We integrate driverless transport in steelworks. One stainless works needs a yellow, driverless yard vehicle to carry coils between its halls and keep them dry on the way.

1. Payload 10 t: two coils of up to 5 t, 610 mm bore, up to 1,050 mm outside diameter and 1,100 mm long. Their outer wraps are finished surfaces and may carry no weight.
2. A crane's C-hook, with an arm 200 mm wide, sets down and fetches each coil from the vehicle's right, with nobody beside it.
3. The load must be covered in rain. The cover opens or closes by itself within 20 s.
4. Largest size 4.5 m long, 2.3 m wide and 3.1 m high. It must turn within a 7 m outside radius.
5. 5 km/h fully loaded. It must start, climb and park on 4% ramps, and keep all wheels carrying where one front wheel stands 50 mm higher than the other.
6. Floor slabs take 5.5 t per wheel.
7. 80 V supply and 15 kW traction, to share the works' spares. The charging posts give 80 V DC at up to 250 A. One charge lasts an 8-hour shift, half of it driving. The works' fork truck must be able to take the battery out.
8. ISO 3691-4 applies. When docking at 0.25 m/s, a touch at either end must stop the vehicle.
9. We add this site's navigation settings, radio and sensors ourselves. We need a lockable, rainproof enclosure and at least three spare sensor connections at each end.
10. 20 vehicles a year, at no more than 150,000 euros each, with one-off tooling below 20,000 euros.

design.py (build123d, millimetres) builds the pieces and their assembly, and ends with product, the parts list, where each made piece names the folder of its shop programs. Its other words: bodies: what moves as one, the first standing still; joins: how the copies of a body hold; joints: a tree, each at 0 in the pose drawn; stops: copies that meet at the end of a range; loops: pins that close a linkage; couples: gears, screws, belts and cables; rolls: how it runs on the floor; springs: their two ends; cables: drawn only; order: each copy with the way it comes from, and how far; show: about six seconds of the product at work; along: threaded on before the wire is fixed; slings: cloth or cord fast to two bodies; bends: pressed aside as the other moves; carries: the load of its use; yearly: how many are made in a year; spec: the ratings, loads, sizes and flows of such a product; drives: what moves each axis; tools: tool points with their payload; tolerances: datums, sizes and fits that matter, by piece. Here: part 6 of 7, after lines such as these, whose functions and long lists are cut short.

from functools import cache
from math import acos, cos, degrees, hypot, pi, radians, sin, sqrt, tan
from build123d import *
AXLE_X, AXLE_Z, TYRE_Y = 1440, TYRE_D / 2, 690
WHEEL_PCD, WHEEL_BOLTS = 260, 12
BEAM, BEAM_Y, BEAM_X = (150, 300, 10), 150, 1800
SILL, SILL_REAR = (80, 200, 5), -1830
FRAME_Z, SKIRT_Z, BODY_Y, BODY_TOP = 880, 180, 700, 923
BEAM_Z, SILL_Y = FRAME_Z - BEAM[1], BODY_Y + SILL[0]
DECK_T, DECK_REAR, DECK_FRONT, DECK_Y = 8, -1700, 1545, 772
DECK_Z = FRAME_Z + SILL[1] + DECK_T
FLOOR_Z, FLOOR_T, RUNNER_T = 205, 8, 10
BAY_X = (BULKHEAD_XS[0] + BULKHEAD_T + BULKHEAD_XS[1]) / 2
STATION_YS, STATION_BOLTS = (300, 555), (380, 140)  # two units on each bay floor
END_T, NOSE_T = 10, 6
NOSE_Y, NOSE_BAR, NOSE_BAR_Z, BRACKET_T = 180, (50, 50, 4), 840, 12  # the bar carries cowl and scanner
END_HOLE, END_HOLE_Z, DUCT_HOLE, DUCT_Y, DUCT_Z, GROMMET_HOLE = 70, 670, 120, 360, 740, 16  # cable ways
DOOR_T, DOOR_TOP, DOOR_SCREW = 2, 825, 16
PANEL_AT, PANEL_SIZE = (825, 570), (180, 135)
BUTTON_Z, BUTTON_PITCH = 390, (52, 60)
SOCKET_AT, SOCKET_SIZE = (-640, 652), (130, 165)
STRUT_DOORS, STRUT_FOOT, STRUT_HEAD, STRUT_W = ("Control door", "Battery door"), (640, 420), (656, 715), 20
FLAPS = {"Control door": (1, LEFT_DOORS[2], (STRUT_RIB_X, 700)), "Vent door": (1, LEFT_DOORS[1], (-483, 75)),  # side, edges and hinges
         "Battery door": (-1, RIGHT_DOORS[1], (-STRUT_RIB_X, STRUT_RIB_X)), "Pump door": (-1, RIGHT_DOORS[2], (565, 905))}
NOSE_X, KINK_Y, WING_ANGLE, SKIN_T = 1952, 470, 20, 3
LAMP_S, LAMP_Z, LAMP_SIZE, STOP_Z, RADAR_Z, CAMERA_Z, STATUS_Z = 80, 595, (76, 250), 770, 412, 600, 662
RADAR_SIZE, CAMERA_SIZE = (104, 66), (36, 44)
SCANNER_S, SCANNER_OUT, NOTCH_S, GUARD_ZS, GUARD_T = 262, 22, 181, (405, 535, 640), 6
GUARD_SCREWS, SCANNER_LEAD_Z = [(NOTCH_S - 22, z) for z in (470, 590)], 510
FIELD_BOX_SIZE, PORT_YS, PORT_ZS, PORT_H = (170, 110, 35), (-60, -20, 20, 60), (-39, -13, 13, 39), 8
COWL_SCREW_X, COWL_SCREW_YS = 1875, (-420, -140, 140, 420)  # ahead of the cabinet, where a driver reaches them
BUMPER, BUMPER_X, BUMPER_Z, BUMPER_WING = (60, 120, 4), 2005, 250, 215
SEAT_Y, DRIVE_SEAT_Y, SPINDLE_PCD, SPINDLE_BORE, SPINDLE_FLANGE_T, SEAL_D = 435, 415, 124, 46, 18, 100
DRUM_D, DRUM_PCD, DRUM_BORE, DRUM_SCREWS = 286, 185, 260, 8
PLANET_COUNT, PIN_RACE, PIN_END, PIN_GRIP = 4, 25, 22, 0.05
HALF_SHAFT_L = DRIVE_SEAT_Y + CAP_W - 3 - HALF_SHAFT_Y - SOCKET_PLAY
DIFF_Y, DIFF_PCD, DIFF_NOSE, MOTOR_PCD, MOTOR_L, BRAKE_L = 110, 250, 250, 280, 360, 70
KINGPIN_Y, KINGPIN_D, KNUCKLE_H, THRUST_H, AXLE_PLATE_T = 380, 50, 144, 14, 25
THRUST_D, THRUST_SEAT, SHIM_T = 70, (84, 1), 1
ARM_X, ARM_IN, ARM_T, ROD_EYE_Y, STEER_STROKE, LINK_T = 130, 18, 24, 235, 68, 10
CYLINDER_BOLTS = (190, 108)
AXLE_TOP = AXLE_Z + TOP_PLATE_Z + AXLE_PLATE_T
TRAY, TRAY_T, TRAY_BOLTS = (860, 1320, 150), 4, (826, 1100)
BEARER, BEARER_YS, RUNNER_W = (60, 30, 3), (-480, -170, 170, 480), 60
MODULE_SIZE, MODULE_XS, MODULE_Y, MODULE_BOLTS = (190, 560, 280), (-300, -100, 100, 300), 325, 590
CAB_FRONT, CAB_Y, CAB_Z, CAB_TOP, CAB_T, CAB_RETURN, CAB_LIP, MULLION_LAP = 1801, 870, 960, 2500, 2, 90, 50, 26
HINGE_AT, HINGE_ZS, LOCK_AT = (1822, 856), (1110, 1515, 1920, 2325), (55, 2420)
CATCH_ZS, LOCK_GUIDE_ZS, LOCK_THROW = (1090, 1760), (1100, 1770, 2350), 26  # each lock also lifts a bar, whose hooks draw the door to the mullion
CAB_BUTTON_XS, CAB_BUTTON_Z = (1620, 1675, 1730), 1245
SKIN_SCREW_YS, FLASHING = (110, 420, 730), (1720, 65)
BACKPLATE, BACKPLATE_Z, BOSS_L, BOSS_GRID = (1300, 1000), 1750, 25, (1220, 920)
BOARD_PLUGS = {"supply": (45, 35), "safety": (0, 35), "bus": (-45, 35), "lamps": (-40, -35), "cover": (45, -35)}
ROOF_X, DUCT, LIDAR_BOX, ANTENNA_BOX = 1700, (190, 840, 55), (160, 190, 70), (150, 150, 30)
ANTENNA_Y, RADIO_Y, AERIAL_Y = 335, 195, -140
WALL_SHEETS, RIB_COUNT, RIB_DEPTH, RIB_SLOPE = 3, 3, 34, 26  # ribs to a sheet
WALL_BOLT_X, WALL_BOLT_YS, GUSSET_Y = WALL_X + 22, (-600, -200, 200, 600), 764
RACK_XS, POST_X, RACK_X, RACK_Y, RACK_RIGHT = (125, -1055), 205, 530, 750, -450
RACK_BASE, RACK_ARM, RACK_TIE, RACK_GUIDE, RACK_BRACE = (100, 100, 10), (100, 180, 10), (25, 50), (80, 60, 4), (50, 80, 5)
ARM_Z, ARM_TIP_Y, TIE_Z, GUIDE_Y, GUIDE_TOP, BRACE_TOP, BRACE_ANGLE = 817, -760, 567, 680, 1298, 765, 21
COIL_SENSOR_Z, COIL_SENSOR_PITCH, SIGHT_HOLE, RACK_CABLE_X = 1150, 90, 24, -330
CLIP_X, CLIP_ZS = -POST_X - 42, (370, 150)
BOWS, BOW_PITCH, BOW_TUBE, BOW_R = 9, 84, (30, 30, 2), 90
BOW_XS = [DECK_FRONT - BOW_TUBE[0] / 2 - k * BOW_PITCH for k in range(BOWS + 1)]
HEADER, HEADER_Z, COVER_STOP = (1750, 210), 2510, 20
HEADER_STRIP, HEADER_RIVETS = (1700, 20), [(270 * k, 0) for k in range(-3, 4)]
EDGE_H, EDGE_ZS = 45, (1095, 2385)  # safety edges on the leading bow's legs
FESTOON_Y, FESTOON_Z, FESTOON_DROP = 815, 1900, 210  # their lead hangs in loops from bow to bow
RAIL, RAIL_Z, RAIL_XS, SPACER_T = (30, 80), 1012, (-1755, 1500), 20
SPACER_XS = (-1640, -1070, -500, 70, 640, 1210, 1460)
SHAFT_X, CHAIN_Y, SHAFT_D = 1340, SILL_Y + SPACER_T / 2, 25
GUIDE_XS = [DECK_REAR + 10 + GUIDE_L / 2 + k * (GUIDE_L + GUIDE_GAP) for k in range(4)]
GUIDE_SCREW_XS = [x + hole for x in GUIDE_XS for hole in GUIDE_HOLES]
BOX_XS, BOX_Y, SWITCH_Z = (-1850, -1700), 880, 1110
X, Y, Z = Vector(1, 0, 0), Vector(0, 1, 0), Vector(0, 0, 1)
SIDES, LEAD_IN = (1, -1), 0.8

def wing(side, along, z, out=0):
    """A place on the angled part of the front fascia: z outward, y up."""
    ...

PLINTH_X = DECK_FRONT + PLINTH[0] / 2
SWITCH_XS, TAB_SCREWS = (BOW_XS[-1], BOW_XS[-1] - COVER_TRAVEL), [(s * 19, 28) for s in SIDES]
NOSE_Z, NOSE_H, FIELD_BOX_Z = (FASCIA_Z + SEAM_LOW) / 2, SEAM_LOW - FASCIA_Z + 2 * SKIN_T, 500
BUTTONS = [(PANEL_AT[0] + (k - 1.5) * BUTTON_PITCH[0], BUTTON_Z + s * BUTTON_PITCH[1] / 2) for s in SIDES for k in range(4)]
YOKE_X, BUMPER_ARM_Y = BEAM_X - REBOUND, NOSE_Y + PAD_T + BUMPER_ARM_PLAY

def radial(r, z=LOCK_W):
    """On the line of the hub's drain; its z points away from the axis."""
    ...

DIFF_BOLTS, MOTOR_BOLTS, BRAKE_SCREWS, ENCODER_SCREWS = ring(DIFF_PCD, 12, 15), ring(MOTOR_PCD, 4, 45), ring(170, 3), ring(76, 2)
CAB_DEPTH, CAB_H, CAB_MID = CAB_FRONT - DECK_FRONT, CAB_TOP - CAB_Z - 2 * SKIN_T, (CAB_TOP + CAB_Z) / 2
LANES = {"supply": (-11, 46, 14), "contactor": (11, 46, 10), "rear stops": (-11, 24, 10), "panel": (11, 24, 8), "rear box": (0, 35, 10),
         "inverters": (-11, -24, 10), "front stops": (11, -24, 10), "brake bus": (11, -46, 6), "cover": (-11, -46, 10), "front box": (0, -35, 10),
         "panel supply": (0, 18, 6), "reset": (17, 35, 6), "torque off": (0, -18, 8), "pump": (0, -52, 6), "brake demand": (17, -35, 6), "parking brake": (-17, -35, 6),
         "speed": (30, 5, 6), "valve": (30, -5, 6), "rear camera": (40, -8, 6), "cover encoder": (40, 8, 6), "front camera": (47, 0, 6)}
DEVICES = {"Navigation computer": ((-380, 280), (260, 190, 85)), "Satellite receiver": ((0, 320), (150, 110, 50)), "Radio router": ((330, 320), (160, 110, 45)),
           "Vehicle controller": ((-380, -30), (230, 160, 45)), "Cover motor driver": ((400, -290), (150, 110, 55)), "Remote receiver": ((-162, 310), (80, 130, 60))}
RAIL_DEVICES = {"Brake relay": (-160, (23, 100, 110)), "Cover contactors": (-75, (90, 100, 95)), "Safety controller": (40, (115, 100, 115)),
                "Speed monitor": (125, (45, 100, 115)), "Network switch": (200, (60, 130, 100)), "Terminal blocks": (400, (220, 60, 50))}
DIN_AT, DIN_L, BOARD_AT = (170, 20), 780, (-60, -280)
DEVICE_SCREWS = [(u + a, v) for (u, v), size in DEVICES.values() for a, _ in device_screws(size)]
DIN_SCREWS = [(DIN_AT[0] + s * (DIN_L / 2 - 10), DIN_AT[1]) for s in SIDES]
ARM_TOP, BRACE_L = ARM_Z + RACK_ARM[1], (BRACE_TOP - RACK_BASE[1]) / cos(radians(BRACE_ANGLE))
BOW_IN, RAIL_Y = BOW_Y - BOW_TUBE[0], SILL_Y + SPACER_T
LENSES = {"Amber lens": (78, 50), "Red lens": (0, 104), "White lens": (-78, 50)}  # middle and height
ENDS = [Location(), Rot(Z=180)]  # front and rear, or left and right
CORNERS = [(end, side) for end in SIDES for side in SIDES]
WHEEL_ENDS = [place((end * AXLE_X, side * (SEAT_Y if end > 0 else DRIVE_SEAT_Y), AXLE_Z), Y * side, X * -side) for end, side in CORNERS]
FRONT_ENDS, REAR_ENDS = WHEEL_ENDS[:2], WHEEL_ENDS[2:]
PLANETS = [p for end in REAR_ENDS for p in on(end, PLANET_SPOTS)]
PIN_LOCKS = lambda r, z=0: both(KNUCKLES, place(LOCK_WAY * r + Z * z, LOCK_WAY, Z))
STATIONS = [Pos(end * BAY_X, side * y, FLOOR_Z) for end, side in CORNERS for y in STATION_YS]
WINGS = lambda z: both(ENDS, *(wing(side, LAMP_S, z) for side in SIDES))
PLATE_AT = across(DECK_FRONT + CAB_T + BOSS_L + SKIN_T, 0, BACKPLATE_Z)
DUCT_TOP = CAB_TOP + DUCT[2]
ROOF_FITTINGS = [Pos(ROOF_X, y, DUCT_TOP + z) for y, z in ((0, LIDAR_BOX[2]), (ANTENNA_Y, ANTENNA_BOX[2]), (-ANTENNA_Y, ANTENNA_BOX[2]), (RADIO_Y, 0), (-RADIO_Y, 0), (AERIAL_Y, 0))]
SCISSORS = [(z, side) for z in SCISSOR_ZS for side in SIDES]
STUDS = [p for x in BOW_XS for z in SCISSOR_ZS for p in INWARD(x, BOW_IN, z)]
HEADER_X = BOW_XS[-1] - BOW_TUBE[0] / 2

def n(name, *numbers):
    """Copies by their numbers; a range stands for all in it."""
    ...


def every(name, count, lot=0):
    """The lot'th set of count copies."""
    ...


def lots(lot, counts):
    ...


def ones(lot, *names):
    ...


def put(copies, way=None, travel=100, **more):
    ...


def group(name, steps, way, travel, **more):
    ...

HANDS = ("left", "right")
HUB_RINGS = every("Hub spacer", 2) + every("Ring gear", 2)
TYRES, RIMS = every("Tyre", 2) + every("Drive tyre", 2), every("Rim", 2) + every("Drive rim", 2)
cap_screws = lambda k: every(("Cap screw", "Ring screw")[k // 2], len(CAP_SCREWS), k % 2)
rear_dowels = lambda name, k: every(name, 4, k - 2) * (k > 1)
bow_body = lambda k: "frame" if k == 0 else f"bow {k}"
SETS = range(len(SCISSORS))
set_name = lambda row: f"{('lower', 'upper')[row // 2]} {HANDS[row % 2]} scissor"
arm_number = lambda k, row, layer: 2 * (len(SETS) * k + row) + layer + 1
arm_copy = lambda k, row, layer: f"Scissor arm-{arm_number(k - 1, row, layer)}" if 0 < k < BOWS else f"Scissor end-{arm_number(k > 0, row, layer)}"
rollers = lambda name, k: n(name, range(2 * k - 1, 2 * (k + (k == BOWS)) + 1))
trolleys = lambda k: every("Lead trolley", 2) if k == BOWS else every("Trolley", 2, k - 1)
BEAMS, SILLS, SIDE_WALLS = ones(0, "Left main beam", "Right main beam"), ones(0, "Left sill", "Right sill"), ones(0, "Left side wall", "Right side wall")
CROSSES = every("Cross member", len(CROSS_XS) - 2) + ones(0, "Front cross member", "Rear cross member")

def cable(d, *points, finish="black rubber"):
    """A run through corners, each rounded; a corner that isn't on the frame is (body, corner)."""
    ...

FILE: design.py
def route(start, *moves):
    """Corners of a run; a move sets one coordinate, as in ("z", 500), or two, as in ("yz", (20, 500))."""
    corners = [tuple(start)]
    for axes, value in moves:
        new = dict(zip(axes, value if axes[1:] else [value]))
        corners.append(tuple(new.get(name, old) for name, old in zip("xyz", corners[-1])))
    return corners


def face(name, y, way, x=PLATE_AT.position.X + 24):
    """A socket on the top (1) or bottom (-1) of a device in the cabinet."""
    up, size = (DEVICES[name][0][1], DEVICES[name][1]) if name in DEVICES else (DIN_AT[1], RAIL_DEVICES[name][1])
    return x, y, BACKPLATE_Z + up + way * size[1] / 2


def patch(d, a, z, b, finish="grey plastic"):
    return cable(d, *route(a, ("z", z), ("y", b[1])), b, finish=finish) if a[1] != b[1] else cable(d, a, b, finish=finish)


def trunk(lane, start, z, height, *moves, then=()):
    """From the cabinet down through the plinth, and on between the main beams."""
    dx, y, d = LANES[lane]
    return cable(d, start, *[(*start[:2], z), (PLINTH_X + dx, y, z)] * (z is not None), *route((PLINTH_X + dx, y, height), *moves), *then)


def to_panel(x):
    """A loop that lets the control door swing up, and down into the touch panel."""
    return [(x, 585, 600), *(("control door", p) for p in route((x, 635, 600), ("z", 745), ("y", 684), ("z", PANEL_AT[1] + 52)))]


def to_box(way):
    """Through an end plate to the top of its field box."""
    return [("x", way * (BEAM_X + END_T + 28)), ("z", FIELD_BOX_Z + 55)]


def port(column, row):
    """A socket of the front field box."""
    return BEAM_X + END_T + NOSE_T + FIELD_BOX_SIZE[2] + PORT_H, PORT_YS[column], FIELD_BOX_Z + PORT_ZS[row]


def to_port(way, column, row, ahead):
    """Through an end plate, and round into a socket of its field box."""
    x, y, z = port(column, row)
    return [("x", way * (x + ahead)), ("yz", (way * y, z)), ("x", way * x)]


def to_camera(way):
    return [("x", way * (NOSE_X - 55)), ("yz", (0, CAMERA_Z)), ("x", way * (NOSE_X - 35))]


def festoon():
    """From the safety controller through the cabinet's back, and in a loop from bow to bow to the left safety edge."""
    y, low = BOW_IN - 4, FESTOON_Z - FESTOON_DROP
    loops = [(bow_body(k + (x < -BOW_PITCH / 2)), (BOW_XS[k] + x, y, z)) for k in range(BOWS) for x, z in ((-20, FESTOON_Z), (-20, low), (20 - BOW_PITCH, low), (20 - BOW_PITCH, FESTOON_Z))]
    return cable(6, *route(face("Safety controller", 70, 1, 1640), ("z", FESTOON_Z), ("y", FESTOON_Y), ("x", BOW_XS[0])), *loops,
                 *((bow_body(BOWS), (HEADER_X - 10, v, FESTOON_Z)) for v in (y, BOW_IN + 4)))


def end_loom(end):
    """The leads to the wings pass between the bumper's arms and the fascia."""
    on_wing = lambda side, along, z, out: wing(side, along, z, out).position
    leave = lambda side, row, y: route(port(3 * (side > 0), row), ("x", NOSE_X - 11), ("y", side * y))
    runs = [route(port(2, 2), ("x", NOSE_X - 44), ("z", STATUS_Z), ("y", 0), ("x", NOSE_X - 22)),
            [*leave(-1, 1, KINK_Y - 70), on_wing(-1, 10, SCANNER_LEAD_Z, -9), on_wing(-1, NOTCH_S + 22, SCANNER_LEAD_Z, -9), on_wing(-1, SCANNER_S - 40, SCANNER_LEAD_Z, 1)],
            route(port(3, 1), ("x", BEAM_X + 78), ("y", NOSE_Y + 10), ("z", 330), ("y", 0), ("z", BUMPER_Z), ("x", YOKE_X + 63))]
    for side in SIDES:
        runs += [[*leave(side, 2, 330), on_wing(side, 10, LAMP_Z + 85, -30), on_wing(side, LAMP_S, LAMP_Z + 85, -30), on_wing(side, LAMP_S, LAMP_Z + 85, 0)],
                 [*leave(side, 3, 260), on_wing(side, -20, STOP_Z, -70), on_wing(side, LAMP_S, STOP_Z, -70), on_wing(side, LAMP_S, STOP_Z, -38)],
                 [*leave(side, 0, 300), (NOSE_X - 11, side * 440, RADAR_Z), on_wing(side, LAMP_S - RADAR_SIZE[0] / 2, RADAR_Z, -10)]]
    return [cable(5, *((end * Pos(p)).position for p in run)) for run in runs]


ORANGE, UNDER_BEAMS, MODULE_TOP = "orange rubber", BEAM_Z - 30, FLOOR_Z + RUNNER_T + TRAY_T + MODULE_SIZE[2]
TERMINAL_Z, TERMINAL_YS = MODULE_TOP + 18, [MODULE_Y + s * (MODULE_SIZE[1] / 2 - 45) for s in SIDES]
BOX_TOP, INVERTER_TOP, OUTER_Y = FLOOR_Z + 230, FLOOR_Z + 130, STATION_YS[1]

BOARD_PLUG = lambda name: tuple((PLATE_AT * Pos(*BOARD_AT) * Pos(*BOARD_PLUGS[name], 11.6)).position)
ROOF_LEAD = lambda y, top, z, socket: cable(5, *route((ROOF_X, y, top - 10), ("z", z), ("x", socket[0]), *[("y", socket[1])] * (y != socket[1])), socket)
TERMINALS, ENCODER_X = "Terminal blocks", DIFF_NOSE - AXLE_X + MOTOR_L + BRAKE_L + 15

# Rails; neither is mains, the 80 V one is isolated from the frame, and each cable carries its own return
#   80 V (eight modules in series, 76.8 V, 560 Ah, 400 A): battery > power box (fuses, isolator, precharge, contactor) > traction inverter (220 A, 400 A peak, 95 mm2),
#     on to the pump inverter (40 A, own fuse); > converter (20 A).
#     A chain of signal leads joins the modules to the battery monitor, which opens the contactor.
#   Charging (250 A): socket > charge contactor in the power box. The socket is dead until the battery monitor has the charger's pilot and CAN, by which it also sets the current.
#     The pilot breaks first and opens that contactor. A plug-present contact, led through the power box and the contactor trunk, keeps the safety controller from releasing the drive.
#   24 V (converter, 60 A, buffered by the lead battery): > 60 A fuse > fused terminal blocks in the cabinet > computers, controllers, board, touch panel, remote receiver, brake relay,
#     cover contactors > cover driver, and by the box trunks the field boxes; > 25 A fuse > brake actuator (13 A), by a lead of its own (2 x 4 mm2).
# Drivers and inputs
#   Traction motor: traction inverter, three phase leads. Parking brake (2.5 A): both poles through the brake relay.
#   Motor encoder: its incremental output goes to the inverter, its sine-cosine output by the speed trunk to the speed monitor. By that speed and direction the safety controller
#     chooses the scanners' fields; it stops the vehicle above 0.3 m/s with docking fields, and at any fault of the encoder.
#   Pump motor: pump inverter, started and set by the vehicle controller through the pump trunk; it runs only to steer, and is unloaded while the valve is shut.
#   Steering valve (2 A): vehicle controller, by the valve trunk. Brake actuator: CAN by the brake bus; the safety controller's demand works without it, and no drive is released unless it is ready.
#   Cover motor (14 A) and its encoder: cover motor driver. The vehicle controller sets direction and speed, and reads current and position, by CAN; the interface board only enables it.
#     Safety edges: festoon, straight to the safety controller.
#   Kingpin encoders, radars, coil sensors and the cover's end switches: field boxes, and on by CAN through box trunks and terminal blocks to the vehicle controller. Each box has four sockets spare.
#     The coil sensors measure each coil's face, and the vehicle doesn't start with a coil more than 50 mm off its centre line.
#   Lamps: low-side outputs of the interface board, through the terminal blocks, box trunks and field boxes.
#   Cameras: an Ethernet trunk each, with power, to the network switch, and so to the navigation computer.
#   Remote control: aerial > remote receiver > CAN to the vehicle controller; its stop and enable go on two channels to the safety controller. The operator takes it along before the vehicle moves.
#   Touch panel and its buttons: panel trunk (Ethernet) and panel supply; the reset button's contact runs on in the reset trunk to the safety controller. Cabinet buttons: vehicle controller.
#   Stop buttons, scanners and bumper switches: two channels through the field boxes and stop trunks to the safety controller. By leads of its own it opens the main contactor,
#     both torque-off inputs of the traction inverter, the brake relay and the cover contactors, reads their contacts back, and calls for the drum brakes.
#   The vehicle controller's four CAN ports: inverters and brake actuator; field boxes; board, cover driver and remote receiver; safety controller.
# Cables and hoses end in plugs or unions and are tied to the frame every 300 mm
cables = [
    *[cable(16, (a + 15, side * TERMINAL_YS[k % 2], TERMINAL_Z), (b - 15, side * TERMINAL_YS[k % 2], TERMINAL_Z), finish=ORANGE) for side in SIDES for k, (a, b) in enumerate(zip(MODULE_XS, MODULE_XS[1:]))],
    cable(16, *[(MODULE_XS[0], side * (TERMINAL_YS[1] - 15), TERMINAL_Z) for side in SIDES], finish=ORANGE),
    *[cable(16, *route((MODULE_XS[-1] + 15, side * TERMINAL_YS[1], TERMINAL_Z), ("x", x), ("y", OUTER_Y), ("z", BOX_TOP)), finish=ORANGE) for side, x in ((1, 560), (-1, 590))],
    *[cable(5, *route((a + 60, side * MODULE_Y, MODULE_TOP), ("z", MODULE_TOP + 30), ("x", b - 60), ("z", MODULE_TOP))) for side in SIDES for a, b in zip(MODULE_XS, MODULE_XS[1:])],
    cable(5, *route((MODULE_XS[0] - 60, MODULE_Y, MODULE_TOP), ("z", MODULE_TOP + 30), ("y", -MODULE_Y), ("z", MODULE_TOP))),
    cable(8, *route((MODULE_XS[-1] + MODULE_SIZE[0] / 2, 140, 440), ("x", 620), ("y", STATION_YS[0]), ("z", FLOOR_Z + 90))), cable(8, (BAY_X, STATION_YS[0] + 80, 250), (BAY_X, OUTER_Y - 90, 250)),
    *[cable(18, *route((x, 500, BOX_TOP), ("z", DUCT_Z - 25), ("y", y), ("x", back), ("z", UNDER_BEAMS), ("y", -STATION_YS[0]), ("z", INVERTER_TOP)), finish=ORANGE) for x, y, back in ((640, DUCT_Y - 14, -548), (670, DUCT_Y + 14, -572))],
    *[cable(16, *route((x, OUTER_Y + 67, SOCKET_AT[1]), ("y", y), ("z", DUCT_Z + 25), ("x", ahead), ("y", 500), ("z", BOX_TOP)), finish=ORANGE) for x, y, ahead in ((SOCKET_AT[0] - 17, DUCT_Y - 14, 760), (SOCKET_AT[0] + 17, DUCT_Y + 14, 730))],
    cable(10, *route((700, 500, BOX_TOP), ("z", DUCT_Z), ("y", DUCT_Y + 40), ("x", -820), ("y", STATION_YS[0]), ("z", FLOOR_Z + 100)), finish=ORANGE),
    cable(14, (-BAY_X, STATION_YS[0] + 80, 250), (-BAY_X, OUTER_Y - 85, 250)), cable(14, (-BAY_X, -STATION_YS[0] - 90, 250), (-BAY_X, 80 - OUTER_Y, 250), finish=ORANGE),
    *[cable(16, *route((-850 + 18 * k, -STATION_YS[0], INVERTER_TOP), ("z", AXLE_Z + 125 + 12 * k), ("y", 36 * (k - 1)), ("x", DIFF_NOSE - AXLE_X + 290)), finish=ORANGE) for k in range(3)],
    cable(6, *route((DIFF_NOSE - AXLE_X + MOTOR_L + BRAKE_L + 38, 0, AXLE_Z), ("x", -670), ("z", 280), ("y", 90 - STATION_YS[0]))),
    cable(6, *route((SOCKET_AT[0], OUTER_Y + 67, SOCKET_AT[1] + 40), ("y", DUCT_Y - 40), ("z", DUCT_Z), ("x", 790), ("z", FLOOR_Z + 90))),
    cable(6, *route((SOCKET_AT[0], OUTER_Y + 67, SOCKET_AT[1] - 40), ("y", DUCT_Y), ("z", DUCT_Z), ("x", 790), ("y", 500), ("z", BOX_TOP))),
    cable(14, *route((-600, -OUTER_Y, FLOOR_Z + 100), ("z", DUCT_Z), ("y", -DUCT_Y), ("x", 600), ("y", -OUTER_Y), ("z", FLOOR_Z + 187.5)), finish=ORANGE),
    cable(12, *route((-730, OUTER_Y, FLOOR_Z + 200), ("z", UNDER_BEAMS), ("y", -DUCT_Y), ("z", DUCT_Z + 30), ("x", BAY_X - 140), ("y", -STATION_YS[0]), ("z", FLOOR_Z + 120))),

    trunk("supply", face(TERMINALS, 500, -1, 1606), 1150, 820, ("x", -600), ("z", UNDER_BEAMS), ("y", OUTER_Y), ("z", FLOOR_Z + 200)),
    trunk("contactor", face("Safety controller", 46, -1, PLINTH_X + 11), None, 800, ("x", 820), ("z", UNDER_BEAMS), ("y", OUTER_Y), ("z", BOX_TOP)),
    trunk("rear stops", face("Safety controller", 24, -1, PLINTH_X - 11), None, 840, ("x", -1700), ("z", END_HOLE_Z), *to_box(-1)),
    trunk("rear box", face(TERMINALS, 460, -1, 1609), 1620, 760, ("y", -4), ("x", -1680), ("z", END_HOLE_Z - 3), *to_box(-1)),
    trunk("front box", face(TERMINALS, 442, -1, 1609), 1585, END_HOLE_Z - 3, ("y", 4), *to_box(1)),
    *[trunk(lane, start, z, height, ("x", x), ("z", UNDER_BEAMS), ("y", 540), ("z", 770), ("y", 585), then=to_panel(x)) for lane, start, z, height, x in (
        ("panel", face("Network switch", 185, -1, 1631), 1250, 800, 850), ("panel supply", face(TERMINALS, 400, -1, 1609), 1555, 780, 870), ("reset", face("Safety controller", 64, -1, 1650), 1280, 820, 890))],
    trunk("torque off", face("Safety controller", -10, -1, 1632), 1330, 780, ("x", -680), ("z", UNDER_BEAMS - 30), ("y", -STATION_YS[0] + 80), ("z", INVERTER_TOP)),
    trunk("parking brake", face("Brake relay", -160, -1, 1632), 1230, 820, ("x", DIFF_NOSE - AXLE_X + MOTOR_L + 50), ("z", UNDER_BEAMS), ("y", -150), ("z", AXLE_Z), ("y", -97.5)),
    trunk("brake demand", face("Safety controller", 12, -1, 1665), 1260, 820, ("x", BAY_X + 72), ("z", UNDER_BEAMS - 20), ("y", -STATION_YS[0]), ("z", FLOOR_Z + 130)),
    trunk("pump", face("Vehicle controller", -365, -1, 1609), 1170, 760, ("x", -800), ("z", UNDER_BEAMS + 10), ("y", -OUTER_Y), ("z", FLOOR_Z + 100)),
    trunk("inverters", face("Vehicle controller", -330, -1, 1609), 1200, 840, ("x", -640), ("z", UNDER_BEAMS - 30), ("y", -STATION_YS[0] + 80), ("z", INVERTER_TOP)),
    trunk("front stops", face("Safety controller", 0, -1, 1650), 1300, END_HOLE_Z, *to_box(1)),
    trunk("brake bus", face("Vehicle controller", -400, -1, 1609), 1140, 800, ("x", BAY_X + 65), ("z", UNDER_BEAMS), ("y", -STATION_YS[0] + 45), ("z", FLOOR_Z + 130)),
    trunk("valve", face("Vehicle controller", -430, -1, 1609), 1110, 745, ("x", BAY_X), ("z", UNDER_BEAMS), ("y", 40 - OUTER_Y), ("z", FLOOR_Z + 260)),
    trunk("speed", face("Speed monitor", 125, -1, 1675), 1440, 810, ("x", ENCODER_X), ("z", AXLE_Z + 28)),
    trunk("front camera", face("Network switch", 205, -1, 1660), 1380, END_HOLE_Z - 3, ("y", 22), *to_camera(1)),
    trunk("rear camera", face("Network switch", 220, -1, 1660), 1360, 790, ("x", -1650), ("yz", (-22, END_HOLE_Z - 3)), *to_camera(-1)),
    trunk("cover encoder", face("Cover motor driver", 440, -1, 1618), 1050, 865, ("x", 1010), ("z", RAIL_Z - 20), ("y", BEAM_Y), ("x", SHAFT_X - 290)),
    trunk("cover", face("Cover motor driver", 400, -1, 1609), 1080, 850, ("x", 980), ("z", RAIL_Z - 50), ("y", BEAM_Y), ("x", SHAFT_X - 290)),
    *[cable(3, *(("control door", p) for p in ((x, BODY_Y + DOOR_T - 40, z), (x, BODY_Y - 52, z), (socket, BODY_Y - 52, PANEL_AT[1] - 40), (socket, BODY_Y + DOOR_T - 36, PANEL_AT[1] - 40))))
      for x, z in BUTTONS for socket in [(3 * PANEL_AT[0] + x) / 4 + (z - BUTTON_Z) / 8]],
    festoon(), cable(5, *((bow_body(BOWS), p) for p in route((HEADER_X - 10, BOW_IN + 4, EDGE_ZS[1] - 8), ("y", BOW_IN - 40), ("x", HEADER_X + 4), ("z", HEADER_Z - 50), ("y", 40 - BOW_IN), ("z", EDGE_ZS[1] - 8), ("x", HEADER_X - 10), ("y", -BOW_IN - 4)))),
    *end_loom(ENDS[0]), *end_loom(ENDS[1]),
    *[cable(5, *(("axle", p) for p in route((AXLE_X, side * KINGPIN_Y, AXLE_TOP + 26), ("z", UNDER_BEAMS), ("x", AXLE_X - 82))), *route((AXLE_X - 82, side * 62, UNDER_BEAMS), ("z", END_HOLE_Z - 20), ("x", BEAM_X - 100), ("y", side * 14), *to_port(1, 1 + (side > 0), 3, 20))) for side in SIDES],
    *[cable(7, *route((x - POST_X, GUIDE_Y + RACK_GUIDE[1] / 2 + 55, DECK_Z + COIL_SENSOR_Z), ("y", RACK_Y + 40)), (x + CLIP_X, RACK_Y + 25, DECK_Z + ARM_TOP),
            *((x + CLIP_X, RACK_Y + DECK_T + 6, DECK_Z + z) for z in (CLIP_ZS[0] + 50, CLIP_ZS[1] - 40)),
            *route((x + RACK_CABLE_X, SILL_Y - 18, DECK_Z + 45), ("yz", (SILL_Y - 20, DECK_Z)), ("z", FRAME_Z + SILL[1] / 2), ("y", y), ("z", END_HOLE_Z + 22), *to_port(-1, 1 + (y < 0), 3, 20))) for x, y in zip(RACK_XS, (-6, 8))],
    *[cable(5, *route((x, 45 - GUSSET_Y, SWITCH_Z), ("y", -620), ("x", x + 120), ("z", FRAME_Z + 40), ("y", way * -15), ("z", END_HOLE_Z + 12), *to_port(way, 1, 2, 30))) for x, way in zip(SWITCH_XS, SIDES)],

    patch(6, face(TERMINALS, 380, 1), 0, face("Radio router", 380, -1)),
    patch(8, face(TERMINALS, 350, 1, 1609), 1925, face("Cover contactors", -55, 1, 1609)), patch(8, face("Cover contactors", -55, -1), 1548, face("Cover motor driver", 420, 1)),
    patch(6, face("Safety controller", 0, 1, 1640), 1850, face("Cover contactors", -95, 1, 1640)), patch(6, face("Safety controller", 40, 1, 1655), 1865, face("Brake relay", -160, 1, 1655)),
    patch(6, face(TERMINALS, 332, 1), 1940, face("Brake relay", -160, 1)),
    patch(6, face(TERMINALS, 300, 1), 1895, face("Navigation computer", -290, -1)), patch(6, face(TERMINALS, 315, 1), 1960, face("Satellite receiver", 40, -1)),
    patch(6, face(TERMINALS, 300, -1), 1670, face("Network switch", 215, -1)), patch(6, face(TERMINALS, 315, -1), 1645, face("Safety controller", 80, -1)),
    patch(8, face(TERMINALS, 330, -1, 1589), 1612, face("Vehicle controller", -275, -1, 1589)),
    patch(6, face("Network switch", 185, 1, 1625), 1875, face("Navigation computer", -330, -1, 1625), "blue plastic"), patch(6, face("Network switch", 215, 1, 1610), 1985, face("Radio router", 280, -1, 1610), "blue plastic"),
    patch(6, face("Satellite receiver", -40, 1), 2165, face("Navigation computer", -290, 1), "blue plastic"), patch(6, face("Navigation computer", -420, -1), 0, face("Vehicle controller", -420, 1), "blue plastic"),
    patch(6, face("Safety controller", 20, 1), 1850, face("Vehicle controller", -300, 1), "purple plastic"),
    patch(6, face("Cover motor driver", 370, 1, 1588), 1580, face("Vehicle controller", -460, -1, 1588), "purple plastic"), patch(6, face(TERMINALS, 365, -1, 1588), 1596, face("Vehicle controller", -290, -1, 1588), "purple plastic"),
    patch(6, face("Speed monitor", 135, 1, 1660), 1850, face("Safety controller", 85, 1, 1660)), patch(6, face(TERMINALS, 365, 1, 1588), 1950, face("Remote receiver", -135, -1, 1588)),
    patch(6, face("Safety controller", 85, 1, 1618), 1965, face("Remote receiver", -150, -1, 1618)), patch(6, face("Vehicle controller", -275, 1, 1588), 1910, face("Remote receiver", -190, -1, 1588), "purple plastic"),
    *[cable(4, *route((x, CAB_Y - 40, CAB_BUTTON_Z), ("y", 700), ("z", 1304 + 8 * k), ("x", 1582), ("y", -488 + 7 * k)), face("Vehicle controller", -488 + 7 * k, -1, 1582), finish="grey plastic") for k, x in enumerate(CAB_BUTTON_XS)],
    *[cable(5, a, (*a[:2], z), (1625, b[1], z), (1625, *b[1:]), b, finish="grey plastic") for a, z, b in (
        (face(TERMINALS, 345, -1), 1570, BOARD_PLUG("supply")), (face("Vehicle controller", -305, -1), 1560, BOARD_PLUG("bus")), (face("Cover motor driver", 345, -1), 1360, BOARD_PLUG("cover")), (face("Safety controller", -8, -1), 1545, BOARD_PLUG("safety")),
        (face(TERMINALS, 485, -1, 1590), 1335, BOARD_PLUG("lamps")))],
    *[ROOF_LEAD(side * ANTENNA_Y, DUCT_TOP + ANTENNA_BOX[2], 2300, face("Satellite receiver", side * 20, 1)) for side in SIDES], ROOF_LEAD(0, DUCT_TOP + LIDAR_BOX[2], 2240, face("Navigation computer", -380, 1)),
    *[ROOF_LEAD(y, DUCT_TOP, z, face("Radio router", socket, 1)) for y, z, socket in ((RADIO_Y, 2400, 390), (-RADIO_Y, 2370, 360))], ROOF_LEAD(AERIAL_Y, DUCT_TOP, 2340, face("Remote receiver", AERIAL_Y, 1, 1615)),

    # Steering hoses and brake lines
    *[cable(14, *route((x, 70 - OUTER_Y, FLOOR_Z + 235), ("y", side * CYLINDER_BOLTS[0] / 2), ("x", 1020)), *(("axle", (AXLE_X - ARM_X - back, side * CYLINDER_BOLTS[0] / 2, AXLE_Z)) for back in (150, 55))) for side, x in ((1, BAY_X - 8), (-1, BAY_X + 16))],
    *[cable(8, *route((BAY_X + 165, -STATION_YS[0], FLOOR_Z + 70 + 8 * side), ("x", 905), ("y", side * 140), ("z", 510), ("x", AXLE_X - 200)), ("axle", (AXLE_X - 150, side * 300, 520)),
            *((f"{hand} knuckle", (AXLE_X - 95, side * y, AXLE_Z + 75)) for y in (SEAT_Y - 40, SEAT_Y + 18))) for hand, side in zip(HANDS, SIDES)],
    cable(6, *route((BAY_X + 120, -STATION_YS[0], FLOOR_Z + 92.5), ("z", DUCT_Z - 30), ("y", 20 - DUCT_Y), ("x", 60 - AXLE_X), ("z", AXLE_Z + 105), ("y", -DRIVE_SEAT_Y - 18)), finish="copper"),
    cable(6, *route((BAY_X + 140, -STATION_YS[0], FLOOR_Z + 92.5), ("z", DUCT_Z - 30), ("y", -20 - DUCT_Y), ("x", -1100), ("z", UNDER_BEAMS), ("y", DUCT_Y), ("x", 60 - AXLE_X), ("z", AXLE_Z + 105), ("y", DRIVE_SEAT_Y + 18)), finish="copper")]


def carrier_steps(k):
    out, steps = Y * SIDES[k], [put(ones(k, "Planet carrier"))]
    for p in range(PLANET_COUNT * k, PLANET_COUNT * (k + 1)):
        window = (PLANETS[p].position - REAR_ENDS[k].position).normalized()
        steps += [*group(f"planet {p + 1}", [put(ones(p, "Planet")), put(ones(p, "Needle bearing"), out, 50)], window, 70), put(ones(p, "Planet pin"), -out, 90)]
    return steps


def wheel_end_steps(k):
    out, drain, driven = Y * SIDES[k % 2], (WHEEL_ENDS[k] * radial(0)).z_axis.direction, k > 1
    hub = [put(ones(k, "Hub")), *[put(rear_dowels("Ring dowel", k), out, 25)] * driven, put(ones(k, "Brake drum"), -out), put(every("Drum screw", DRUM_SCREWS, k), -out, 40), put(ones(k, "Inner cup", "Inner cone"), -out, 60), put(ones(k, "Hub seal"), -out, 30)]
    gears = [*group(f"carrier {k - 1}", carrier_steps(k - 2), out, 40), put(ones(k - 2, "Carrier screw"), drain, 85), put(ones(k - 2, "Half shaft"), out, HALF_SHAFT_L + 20)] if driven else []
    return [*[put(rear_dowels("Spindle dowel", k), out, 25)] * driven, put(ones(k, "Spindle"), out, 30), put(ones(k, "Drum brake"), out, 180), put(every("Spindle screw", 8, k), out, 60), *group(f"hub {k + 1}", hub, out, 170),
            put(ones(k, "Outer cup", "Outer cone"), out, 80), put(ones(k, "Spindle nut"), out, 50), *gears, put(ones(k, "Drain plug"), drain, 20), put([HUB_RINGS[k]], out, 65), put(ones(k, "Hub cap"), out, 20),
            put(cap_screws(k) + ones(k, "Plug seal"), out, 95), put(ones(k, "Oil plug"), out, 20)]


def axle_half_steps(k):
    out = Y * SIDES[k]
    weld = [put(ones(k, "Axle tube")), put(ones(k, "Axle cheek"), -out), put(ones(k, "Axle pad"), Z), put(ones(k, "Inner flange"), -out, 30), put(ones(k, "Outer flange"), out, 30)]
    return [*group(f"{HANDS[k]} axle half", weld, out, 30), put(every("Flange screw", len(DIFF_BOLTS), k), out, 57)]


def knuckle_steps(k):
    out = Y * SIDES[k]
    lock = PIN_LOCKS(0)[k].z_axis.direction
    knuckle = [put(ones(k, "Knuckle")), put(n("Link bush", 2 * k + 2), Z, 30), put(ones(k, "Grease nipple"), lock, 15), put(ones(k, "Thrust shaft washer", "Thrust housing washer"), Z, 20), put(ones(k, "Thrust seal"), Z, 20)]
    return [*group(f"{HANDS[k]} knuckle", knuckle, None, 0, path=[[0, 0, -THRUST_SEAT[1] - 0.1], list(out * 200)]), put(ones(k, "Kingpin shim"), out, 100), put(ones(k, "Kingpin cap"), -Z, 20), put(every("Kingpin cap screw", 4, k), -Z, 20),
            put(ones(k, "Kingpin"), Z, 220), put(ones(k, "Kingpin screw"), lock, 50), put(ones(k, "Kingpin nut"), lock, 20),
            put(ones(k, "Encoder magnet"), Z, 10), put(ones(k, "Steering encoder"), Z, 20), put(every("Sensor screw", 2, k), Z, 20)]


def rack_steps(k):
    two = lambda name: every(name, 2, k)
    ways = lambda copies: [put(copies[0::2], X), put(copies[1::2], -X)]
    return [put(every("Rack sleeper", 4, k)), put(every("Rack lug", 4, k), -Z, 30), put(n("Rack base", 2 * k + 1), Y), put(n("Rack base", 2 * k + 2), -Y), *ways(every("Base cap", 4, k)), put(two("Rack post"), Z),
            put(two("Rack arm"), Z), *ways(lots(k, {"Rack knee": 4, "Arm cheek": 4})), put(ones(k, "Rack tie"), Y), *ways(two("Rack brace")), put(two("Post plate") + n("Arm cap", 4 * k + 1, 4 * k + 3), Y), put(two("Post rib"), Y),
            put(n("Arm cap", 4 * k + 2, 4 * k + 4), -Y), put(two("Guide post"), Z), put(two("Guide cap"), Z), *ways(two("Guide plate")),
            put(two("Arm pad"), Z, 30), put(ones(k, "Coil sensor") + two("Cable clip"), Y), put(two("Coil sensor screw"), Y, 20)]


def inward(copies, travel=30):
    """Left and right copies in turn, each from the middle of the vehicle."""
    return [put(copies[0::2], -Y, travel), put(copies[1::2], Y, travel)]


def outward(copies, travel=30):
    half = len(copies) // 2
    return [put(copies[:half], Y, travel), put(copies[half:], -Y, travel)]


def bow_steps(k):
    steps = [put(n("Bow", k + 1)), *inward(trolleys(k)), *inward(every("Scissor stud", len(SETS), k))]
    if k == BOWS:
        steps += [*inward(every("Chain lug", 2)), put(n("Header"), -X), put(ones(0, "Header strip", "Cover lip") + every("Cover stop", 2) + every("Safety edge", 2), -X),
                  put(every("Header rivet", len(HEADER_RIVETS)) + every("Corner lip", 2), -X, 20), put(every("Cover stop", 2, 1), X, 20)]
    nuts = rollers("Roller nut", k)
    return steps + inward(rollers("Track roller", k)) + outward(nuts[0::2] + nuts[1::2])


def scissor_steps(row):
    arms = lambda layer: [arm_copy(k, row, layer) for k in range(BOWS + 1)]
    side = SCISSORS[row][1]
    steps = [put(arms(0)), put(arms(1), Y * -side, 20), put([f"Scissor rivet-{arm_number(k, row, layer)}" for k in range(BOWS) for layer in (0, 1)], Y * -side, 20)]
    return [*group(set_name(row), steps, Y * -side, 20), put(n("Scissor clip", range(row + 1, len(STUDS) + 1, len(SETS))), Z * side, 20)]


def idler_steps(k):
    out = Y * SIDES[k]
    return [put(ones(k, "Tension block"), path=[[0, 0, -70], [-150, 0, 0]]), put(ones(k, "Tension screw"), -X, 55), put(ones(k, "Idler", "Idler sleeve"), out, 30), put(ones(k, "Idler bolt"), -out, 100), put(ones(k, "Sill plug"), -out, 20)]


def switch_steps(k):
    return [put(ones(k, "End switch"), Y, 30), put(ones(k, "Switch nut"), Y, 55)]


def flap_steps(k, door):
    out = Y * FLAPS[door][0]
    struts = [s for s, name in enumerate(STRUT_DOORS) if name == door]
    steps = [put(n(door)), put(every("Flap pad", 2, k), -out, 10), put(every("Flap rib", 2, k), -out, 30), *[put(n("Strut lug", 2 * s + 2), -out, 30) for s in struts], *[put(n("Panel bezel"), out, 10)] * (door == "Control door"),
             put(every("Latch nut", 4, k), -out, 30), put(ones(k, "Latch dish", "Latch cam"), out, 40), put(every("Latch screw", 4, k), out, 15),
             put(ones(k, "Latch tongue"), -out, 30), put(ones(2 + k, "Tongue screw"), -out, 15)]
    if door == "Control door":
        steps += [put(every("Door nut", 4), -out, 10), put(n("Touch panel") + every("Push button", len(BUTTONS)), out, 50), put(every("Panel screw", 4), out, 15), put(every("Button nut", len(BUTTONS)), -out, 50)]
    for s in struts:
        steps += [put(ones(s, "Strut tube", "Strut rod"), X, 30), put(n("Strut screw", 2 * s + 2), X, 35)]
    return [*[put(ones(h, "Flap base", "Flap leaf"), path=[list(out * -10), [0, 0, -120], list(out * 200)]) for h in (2 * k, 2 * k + 1)], put(every("Flap base screw", 4, k), out, 15),
            *group(door.lower(), steps, None, 0, path=[[0, 0, 18], list(out * 100)]), put(every("Flap leaf screw", 4, k), out, 15),
            *[put(n("Strut screw", 2 * s + 1), path=[[-35, 0, 0], [0, 0, 125], list(out * -STRUT_FOOT[0]), [250, 0, 0], [0, 0, -550]]) for s in struts]]


def cabinet_door_steps(k):
    out, hand = Y * SIDES[k], HANDS[k]
    frame = [put(ones(k, "Centre post")), put(every("Door stiffener", 2, k), -X, 30), *group(f"{hand} lock bar", [put(ones(k, "Lock bar")), put(ones(k, "Lock yoke"), -X, 10)], out, 30),
             put(every("Lock bar screw", len(LOCK_GUIDE_ZS), k), out, 15), put(ones(k, "Lock tongue"), path=[[6, 0, 0], list(out * 60)])]
    return [put(n(f"{hand.title()} cabinet door")), put(ones(k, "Door post"), -X, 60), put(ones(k, "Lock barrel", "Lock cam"), X, 60), put(ones(k, "Lock nut"), -X, 50),
            *group(f"{hand} door frame", frame, -X, 60), put(every("Skin screw", 2 * len(SKIN_SCREW_YS), k), X, 15), put(ones(k, "Tongue screw"), -X, 50)]


def end_steps(k):
    out, end = X * SIDES[k], ("front", "rear")[k]
    fascia = [put(ones(k, "Fascia")), put(every("Ear nut", 2, 4 + k), -out, 10), put(ones(k, "Camera", "Status lamp"), out, 50), put(ones(k, "Status nut"), -out, 30), put(every("Ear screw", 2, 4 + k), out, 15)]
    for lamp in (2 * k, 2 * k + 1):
        normal = WINGS(0)[lamp].z_axis.direction
        fascia += [put(lots(lamp, {"Lamp nut": 2, "Ear nut": 2}), -normal, 10), put(ones(lamp, "Lamp body", *LENSES), normal), put(every("Lamp screw", 2, lamp) + ones(lamp, "Stop button", "Radar"), normal, 50),
                   put(every("Ear screw", 2, lamp), normal, 15), put(ones(8 + lamp, "Button nut"), -normal, 50)]
    guard = [put(ones(k, "Scanner plate")), put(ones(k, "Scanner shelf") + every("Scanner guard", 2, k), normal), put(ones(k, "Scanner", "Scanner window"), Z, 260), put(every("Scanner screw", 2, k), -Z, 20)]
    bumper = [put(ones(k, "Bumper bar")), put(every("Bumper wing", 2, k), -out), put(every("Bumper cap", 2, k), -out, 60), *[put(every(f"Bumper {name}", 2, k), -out, 260) for name in ("rod", "sleeve", "arm", "spring")],
              *outward(every("Bumper bush", 2, k)[::SIDES[k]])]
    return [put(ones(k, "Field box", "End grommet"), out), put(every("Field box screw", 2, k), out, 20), put(ones(k, "Bumper switch"), out, 60), put(ones(2 + k, "Switch nut"), out, 40),
            *group(f"{end} bumper", bumper, out, 260), *outward(every("Bumper pivot", 2, k)[::SIDES[k]], 50),
            *group(f"{end} yoke", [put(ones(k, "Bumper yoke")), put(every("Bumper buffer", 2, k), out, 15)], -out, 40), put(every("Bumper washer", 2, k), -out, 30), put(every("Bumper nut", 2, k), -out, 30),
            *group(f"{end} fascia", fascia, out, 150), put(every("Fascia screw", 2, 2 * k), Z, 20), put(every("Fascia screw", 2, 2 * k + 1), -Z, 20), *outward(every("Corner screw", 2, k)[::SIDES[k]], 15),
            *group(f"{end} scanner", guard, normal, 100), put(every("Guard screw", 2, k), normal, 30), put(ones(k, "Cowl"), out, 300), put(every("Cowl screw", 4, k), Z, 15)]


frame_steps = [
    put(BEAMS), put(CROSSES + every("Ledge bar", 2), Z), put(n("Plinth"), Z, 220), *outward(SILLS), *inward(every("Bearing pad", 2)), put(every("Tension plate", 2), -X, 30),
    put(every("Bulkhead", 8), -Z, 320), put(every("Swing stop", 4) + every("Frame pad", 2), -Z, 320),
    *group("saddle", [put(every("Hanger", 2)), put(every("Hanger tie", 2), Z, 40)], -Z, 100), put(every("Pad dowel", 2), -Z, 40),
    put(every("Bay floor", 4) + every("Battery runner", 2), -Z), *[put(ones(k, name), X * SIDES[k]) for name in ("End plate", "Nose bracket") for k in range(2)],
    put(every("End brace", 4), -Z, 400), put(n("Strut lug", 1, 3), -X, 30), put(SIDE_WALLS, -Z, 760), *outward(every("Rail spacer", 2 * len(SPACER_XS))),
    *[put(lots(k, counts), X * SIDES[k]) for counts in ({"Bumper lug": 2, "Corner tab": 2}, {"Nose bar": 1}, {"Scanner post": 1, "Cowl bracket": len(COWL_SCREW_YS)}) for k in range(2)],
    *group("deck", [put(n("Deck")), put(every("Rack nut plate", 8), -Z)], Z, 100), put(every("Park stop", 2), Z, 30), put(n("Switch tab"), Z, 50), put(every("Tab screw", 2), Z, 15), *switch_steps(0),
    put(n("Sill grommet", 1, 3) + every("Deck grommet", 2), Z, 20), put(n("Sill grommet", 2, 4), -Y, 20), *[put(every("Bulkhead grommet", 2, k), X * side, 20) for k, (_, side) in enumerate(CORNERS)]]
drive_axle_steps = [
    put(ones(0, "Differential case", "Differential input") + every("Differential output", 2)), *axle_half_steps(0), *axle_half_steps(1), *wheel_end_steps(2), *wheel_end_steps(3),
    put(ones(0, "Traction stator", "Traction rotor"), X), put(every("Motor screw", 4), X, 45), put(ones(0, "Parking brake", "Parking brake disc"), X, 110), put(every("Brake screw", 3), X, 90),
    put(n("Motor encoder"), X, 40), put(every("Encoder screw", 2), X, 15)]
steering_axle_steps = [
    put(n("Axle low plate")), put(every("Axle web", 2), Z), put(n("Axle top plate"), Z), put(n("Pivot tube"), Z), put(n("Axle bush", 1), X, 30), put(n("Axle bush", 2), -X, 30), put(n("Axle bush", 3, 4), Z, 30), put(every("Low bush", 2), -Z, 30),
    *knuckle_steps(0), *knuckle_steps(1), *group("cylinder", [put(ones(0, "Steering cylinder", "Steering rod")), put(n("Link bush", 1, 3), Z, 40)], -X, 100), put(every("Cylinder screw", 4), -X, 45),
    put(n("Steering link", 1, 3), Z, 40), put(n("Steering link", 2, 4), -Z, 40), put(every("Link pin", 4), Z, 80), put(every("Link washer", 4), -Z, 30), put(every("Link nut", 4), -Z, 30), *wheel_end_steps(0), *wheel_end_steps(1)]
UNITS = ("Battery monitor", "Power box", "Brake actuator", "Power pack", "Converter", "Buffer battery", "Traction inverter", "Pump inverter")
power_steps = [
    *[put(copies, path=[[0, 0, 20], [0, -STATIONS[k].position.Y, 0], [0, 0, -600]]) for k in (1, 0, 3, 2, 5, 4, 7, 6) for copies in (n(UNITS[k]), every("Unit screw", 4, k))],
    *group("battery", [put(n("Battery tray")), put(every("Tray bearer", len(BEARER_YS)), -Z, 30), put(every("Battery module", 8), Z, 160), put(every("Module screw", 16), Z, 25), put(every("Module nut", 16), -Z, 15)], None, 0, path=[[0, 0, 15], [0, -1400, 0]]),
    *[put(n("Tray bolt", k + 1, k + 3), path=[[0, 0, 200], [0, 250 * SIDES[k], 0]]) for k in range(2)], put(every("Tray nut", 4), -Z, 30)]
cover_drive_steps = [
    *[put(copies, path=[[0, -100 * SIDES[k], 0], [0, 0, -900]]) for k in range(2) for copies in (ones(k, "Flange bearing", "Bearing insert"), every("Bearing screw", 2, k))],
    put(ones(0, "Cover gearmotor", "Gearmotor output"), Z, 230), put(n("Cover shaft"), Y, 1620), put(n("Key", 2), Z, 30, aside={name: [0, -70, 0] for name in ones(0, "Cover gearmotor", "Gearmotor output")}),
    put(every("Collar screw", 2), -Z, 900), put(every("Gearmotor screw", 4), Z, 25), put(n("Hatch"), Z), put(every("Hatch screw", 4), Z, 15), *outward(every("Shaft spacer", 2), 120),
    put(n("Key", 1), path=[[0, 0, 5], [0, -40, 0]]), put(n("Key", 3), path=[[0, 0, 5], [0, 40, 0]]), *outward(every("Sprocket", 2), 40), *outward(every("Shaft washer", 2)), *outward(every("Shaft screw", 2)),
    *idler_steps(0), *idler_steps(1),
    *outward(every("Chain guide", 4 * len(GUIDE_XS))), *outward(every("Guide screw", 4 * len(GUIDE_SCREW_XS))), put(every("Chain", 2), in_place="threaded"),
    *outward(every("Cover rail", 2)), *outward(every("Rail screw", 2 * len(SPACER_XS)), 40)]
cabinet_steps = [
    put(n("Cabinet shell")), put(every("Hinge nut", 4 * len(HINGE_ZS)), -X, 10), put(every("Backplate boss", 4), X, 30), put(n("Cabinet floor"), -Z), put(n("Cabinet roof"), Z), put(every("Floor bar", 4), Z, 60),
    put(ones(0, "Roof duct", "Roof flashing"), Z), put(n("Lidar box") + every("Antenna box", 2), Z), *[put([copy], -X) for copy in every("Wall sheet", WALL_SHEETS, 1)], put(n("Bow"), -X),
    *inward(every("Scissor stud", len(SETS))), put(n("Cabinet grommet"), X, 20), put(n("Push button", 9, 10, 11), Y, 50), put(n("Button nut", 13, 14, 15), -Y, 50)]
backplate_steps = [
    put(n("Backplate")), put(every("Device nut", len(DEVICE_SCREWS + DIN_SCREWS)), -X, 10), put(ones(0, *DEVICES, "Mounting rail") + every("Board spacer", 4), X), put(every("Device screw", 2 * len(DEVICES) + 2), X, 20), *[put(n(name), Y, 700) for name in RAIL_DEVICES],
    put(n("Interface board"), X), put(every("Board screw", 4), X, 10)]
cloth_steps = [step for k in range(BOWS) for step in (put(ones(k, "Roof pleat"), -X), put(every("Shoulder pleat", 2, k), -X), put(every("Side pleat", 2, k), -X))]
wall_steps = [put(n("Wall rail", 2)), *[put(ones(k, "Wall sheet"), Z) for k in range(WALL_SHEETS)], *outward(every("Wall post", 2)), put(n("Wall rail", 1), Z), put(n("Wall foot") + every("Wall gusset", 2), X)]
door_steps = [
    *group("mullion", [put(n("Mullion")), put(n("Centre post", 3), -X, 30), put(every("Mullion nut", 2), -X, 10)], X, 100, turn={"at": [CAB_FRONT, 0, CAB_MID], "axis": list(X), "angle": 30}), put(every("Mullion screw", 2), X, 15),
    put(every("Door seal", 2), X, 40), put(every("Side seal", 2) + n("Centre seal"), X, 40), *[put(ones(k, f"{hand} hinge base", f"{hand} hinge leaf"), X, 40) for hand in ("Left", "Right") for k in range(len(HINGE_ZS))],
    put(every("Hinge screw", 4 * len(HINGE_ZS)), X, 15),
    *[step for k, hand in enumerate(HANDS) for step in group(f"{hand} door", cabinet_door_steps(k), None, 0, path=[[0, 0, -LOCK_THROW], [100, 0, 0]])], put(every("Hinge screw", 4 * len(HINGE_ZS), 1), X, 15)]
side_steps = [
    put(n("Sill bar"), -Y, 30), put(every("Sill bar screw", 2), -Y, 20), *[step for k, door in enumerate(FLAPS) for step in flap_steps(k, door)],
    *group("socket door", [put(n("Socket door")), put(every("Door nut", 4, 1), -Y, 10), put(ones(0, "Charging socket", "Socket lid"), Y), put(every("Socket screw", 4), Y, 15)], Y, 100),
    put(n("Short door"), -Y), *outward(every("Door screw", 8), 15)]

order = [
    *frame_steps, *power_steps, *cover_drive_steps, *group("drive axle", drive_axle_steps, -Z, 400), put(every("Axle bolt", 8), -Z, 45),
    *group("steering axle", steering_axle_steps, -Z, 400), put(n("Pivot pin"), path=[[-340, 0, 0], [0, 0, -400]]), put(n("Pivot washer"), X, 20), put(n("Pivot bolt"), X, 40),
    *[step for k in range(4) for step in (put([TYRES[k], RIMS[k]], Y * SIDES[k % 2], 320), put(every("Wheel bolt", WHEEL_BOLTS, k), Y * SIDES[k % 2], 40))],
    *end_steps(0), *end_steps(1),
    *[step for k in range(1, BOWS + 1) for step in group(f"bow {k}", bow_steps(k), -X, BOW_XS[k] - RAIL_XS[0] + 60)],
    put(every("Chain attachment", 2), -X, 30), put(every("Lug screw", 2), Z, 60), put(every("Lug nut", 2), path=[[0, 0, -8], [-100, 0, 0]]),
    *group("cabinet", cabinet_steps, Z, 200), put(every("Cabinet bolt", 4), path=[[0, 0, 90], [300, 0, 0]]), put(every("Cabinet back bolt", 4), path=[[30, 0, 0], [0, 0, 40], [300, 0, 0]]),
    *[put(copies, path=[[0, 0, 90], [300, 0, 0]]) for copies in (n("Cable entry"), every("Entry screw", 2))],
    *group("backplate", backplate_steps, X, 300), put(every("Backplate screw", 4), X, 20), put(ones(0, "Lidar", "Aerial") + lots(0, {"Satellite antenna": 2, "Radio antenna": 2}), Z, 20), put(every("Roof nut", len(ROOF_FITTINGS)), path=[[0, 0, -280], [300, 0, 0]]), *door_steps,
    *[step for row in SETS for step in scissor_steps(row)], *group("cloth", cloth_steps, Z, 1900),
    *group("end wall", wall_steps, Z, 100), put(every("Wall bolt", 4), Z, 30), *switch_steps(1),
    *[step for k, hand in enumerate(HANDS) for step in group(f"{hand} idler box", [put(ones(k, "Idler box")), put(ones(k, "Box tab"), Z, 20)], -X, 160)],
    put(every("Box screw", 2), Z, 15), put(every("Box screw", 2, 1), -Z, 15), put(every("Box tab screw", 4), -X, 15),
    *[step for k in range(2) for step in group(f"rack {k + 1}", rack_steps(k), Z, 200)], put(every("Rack bolt", 8), Z, 55), *side_steps, put(n("Remote control"), Z, 20)]
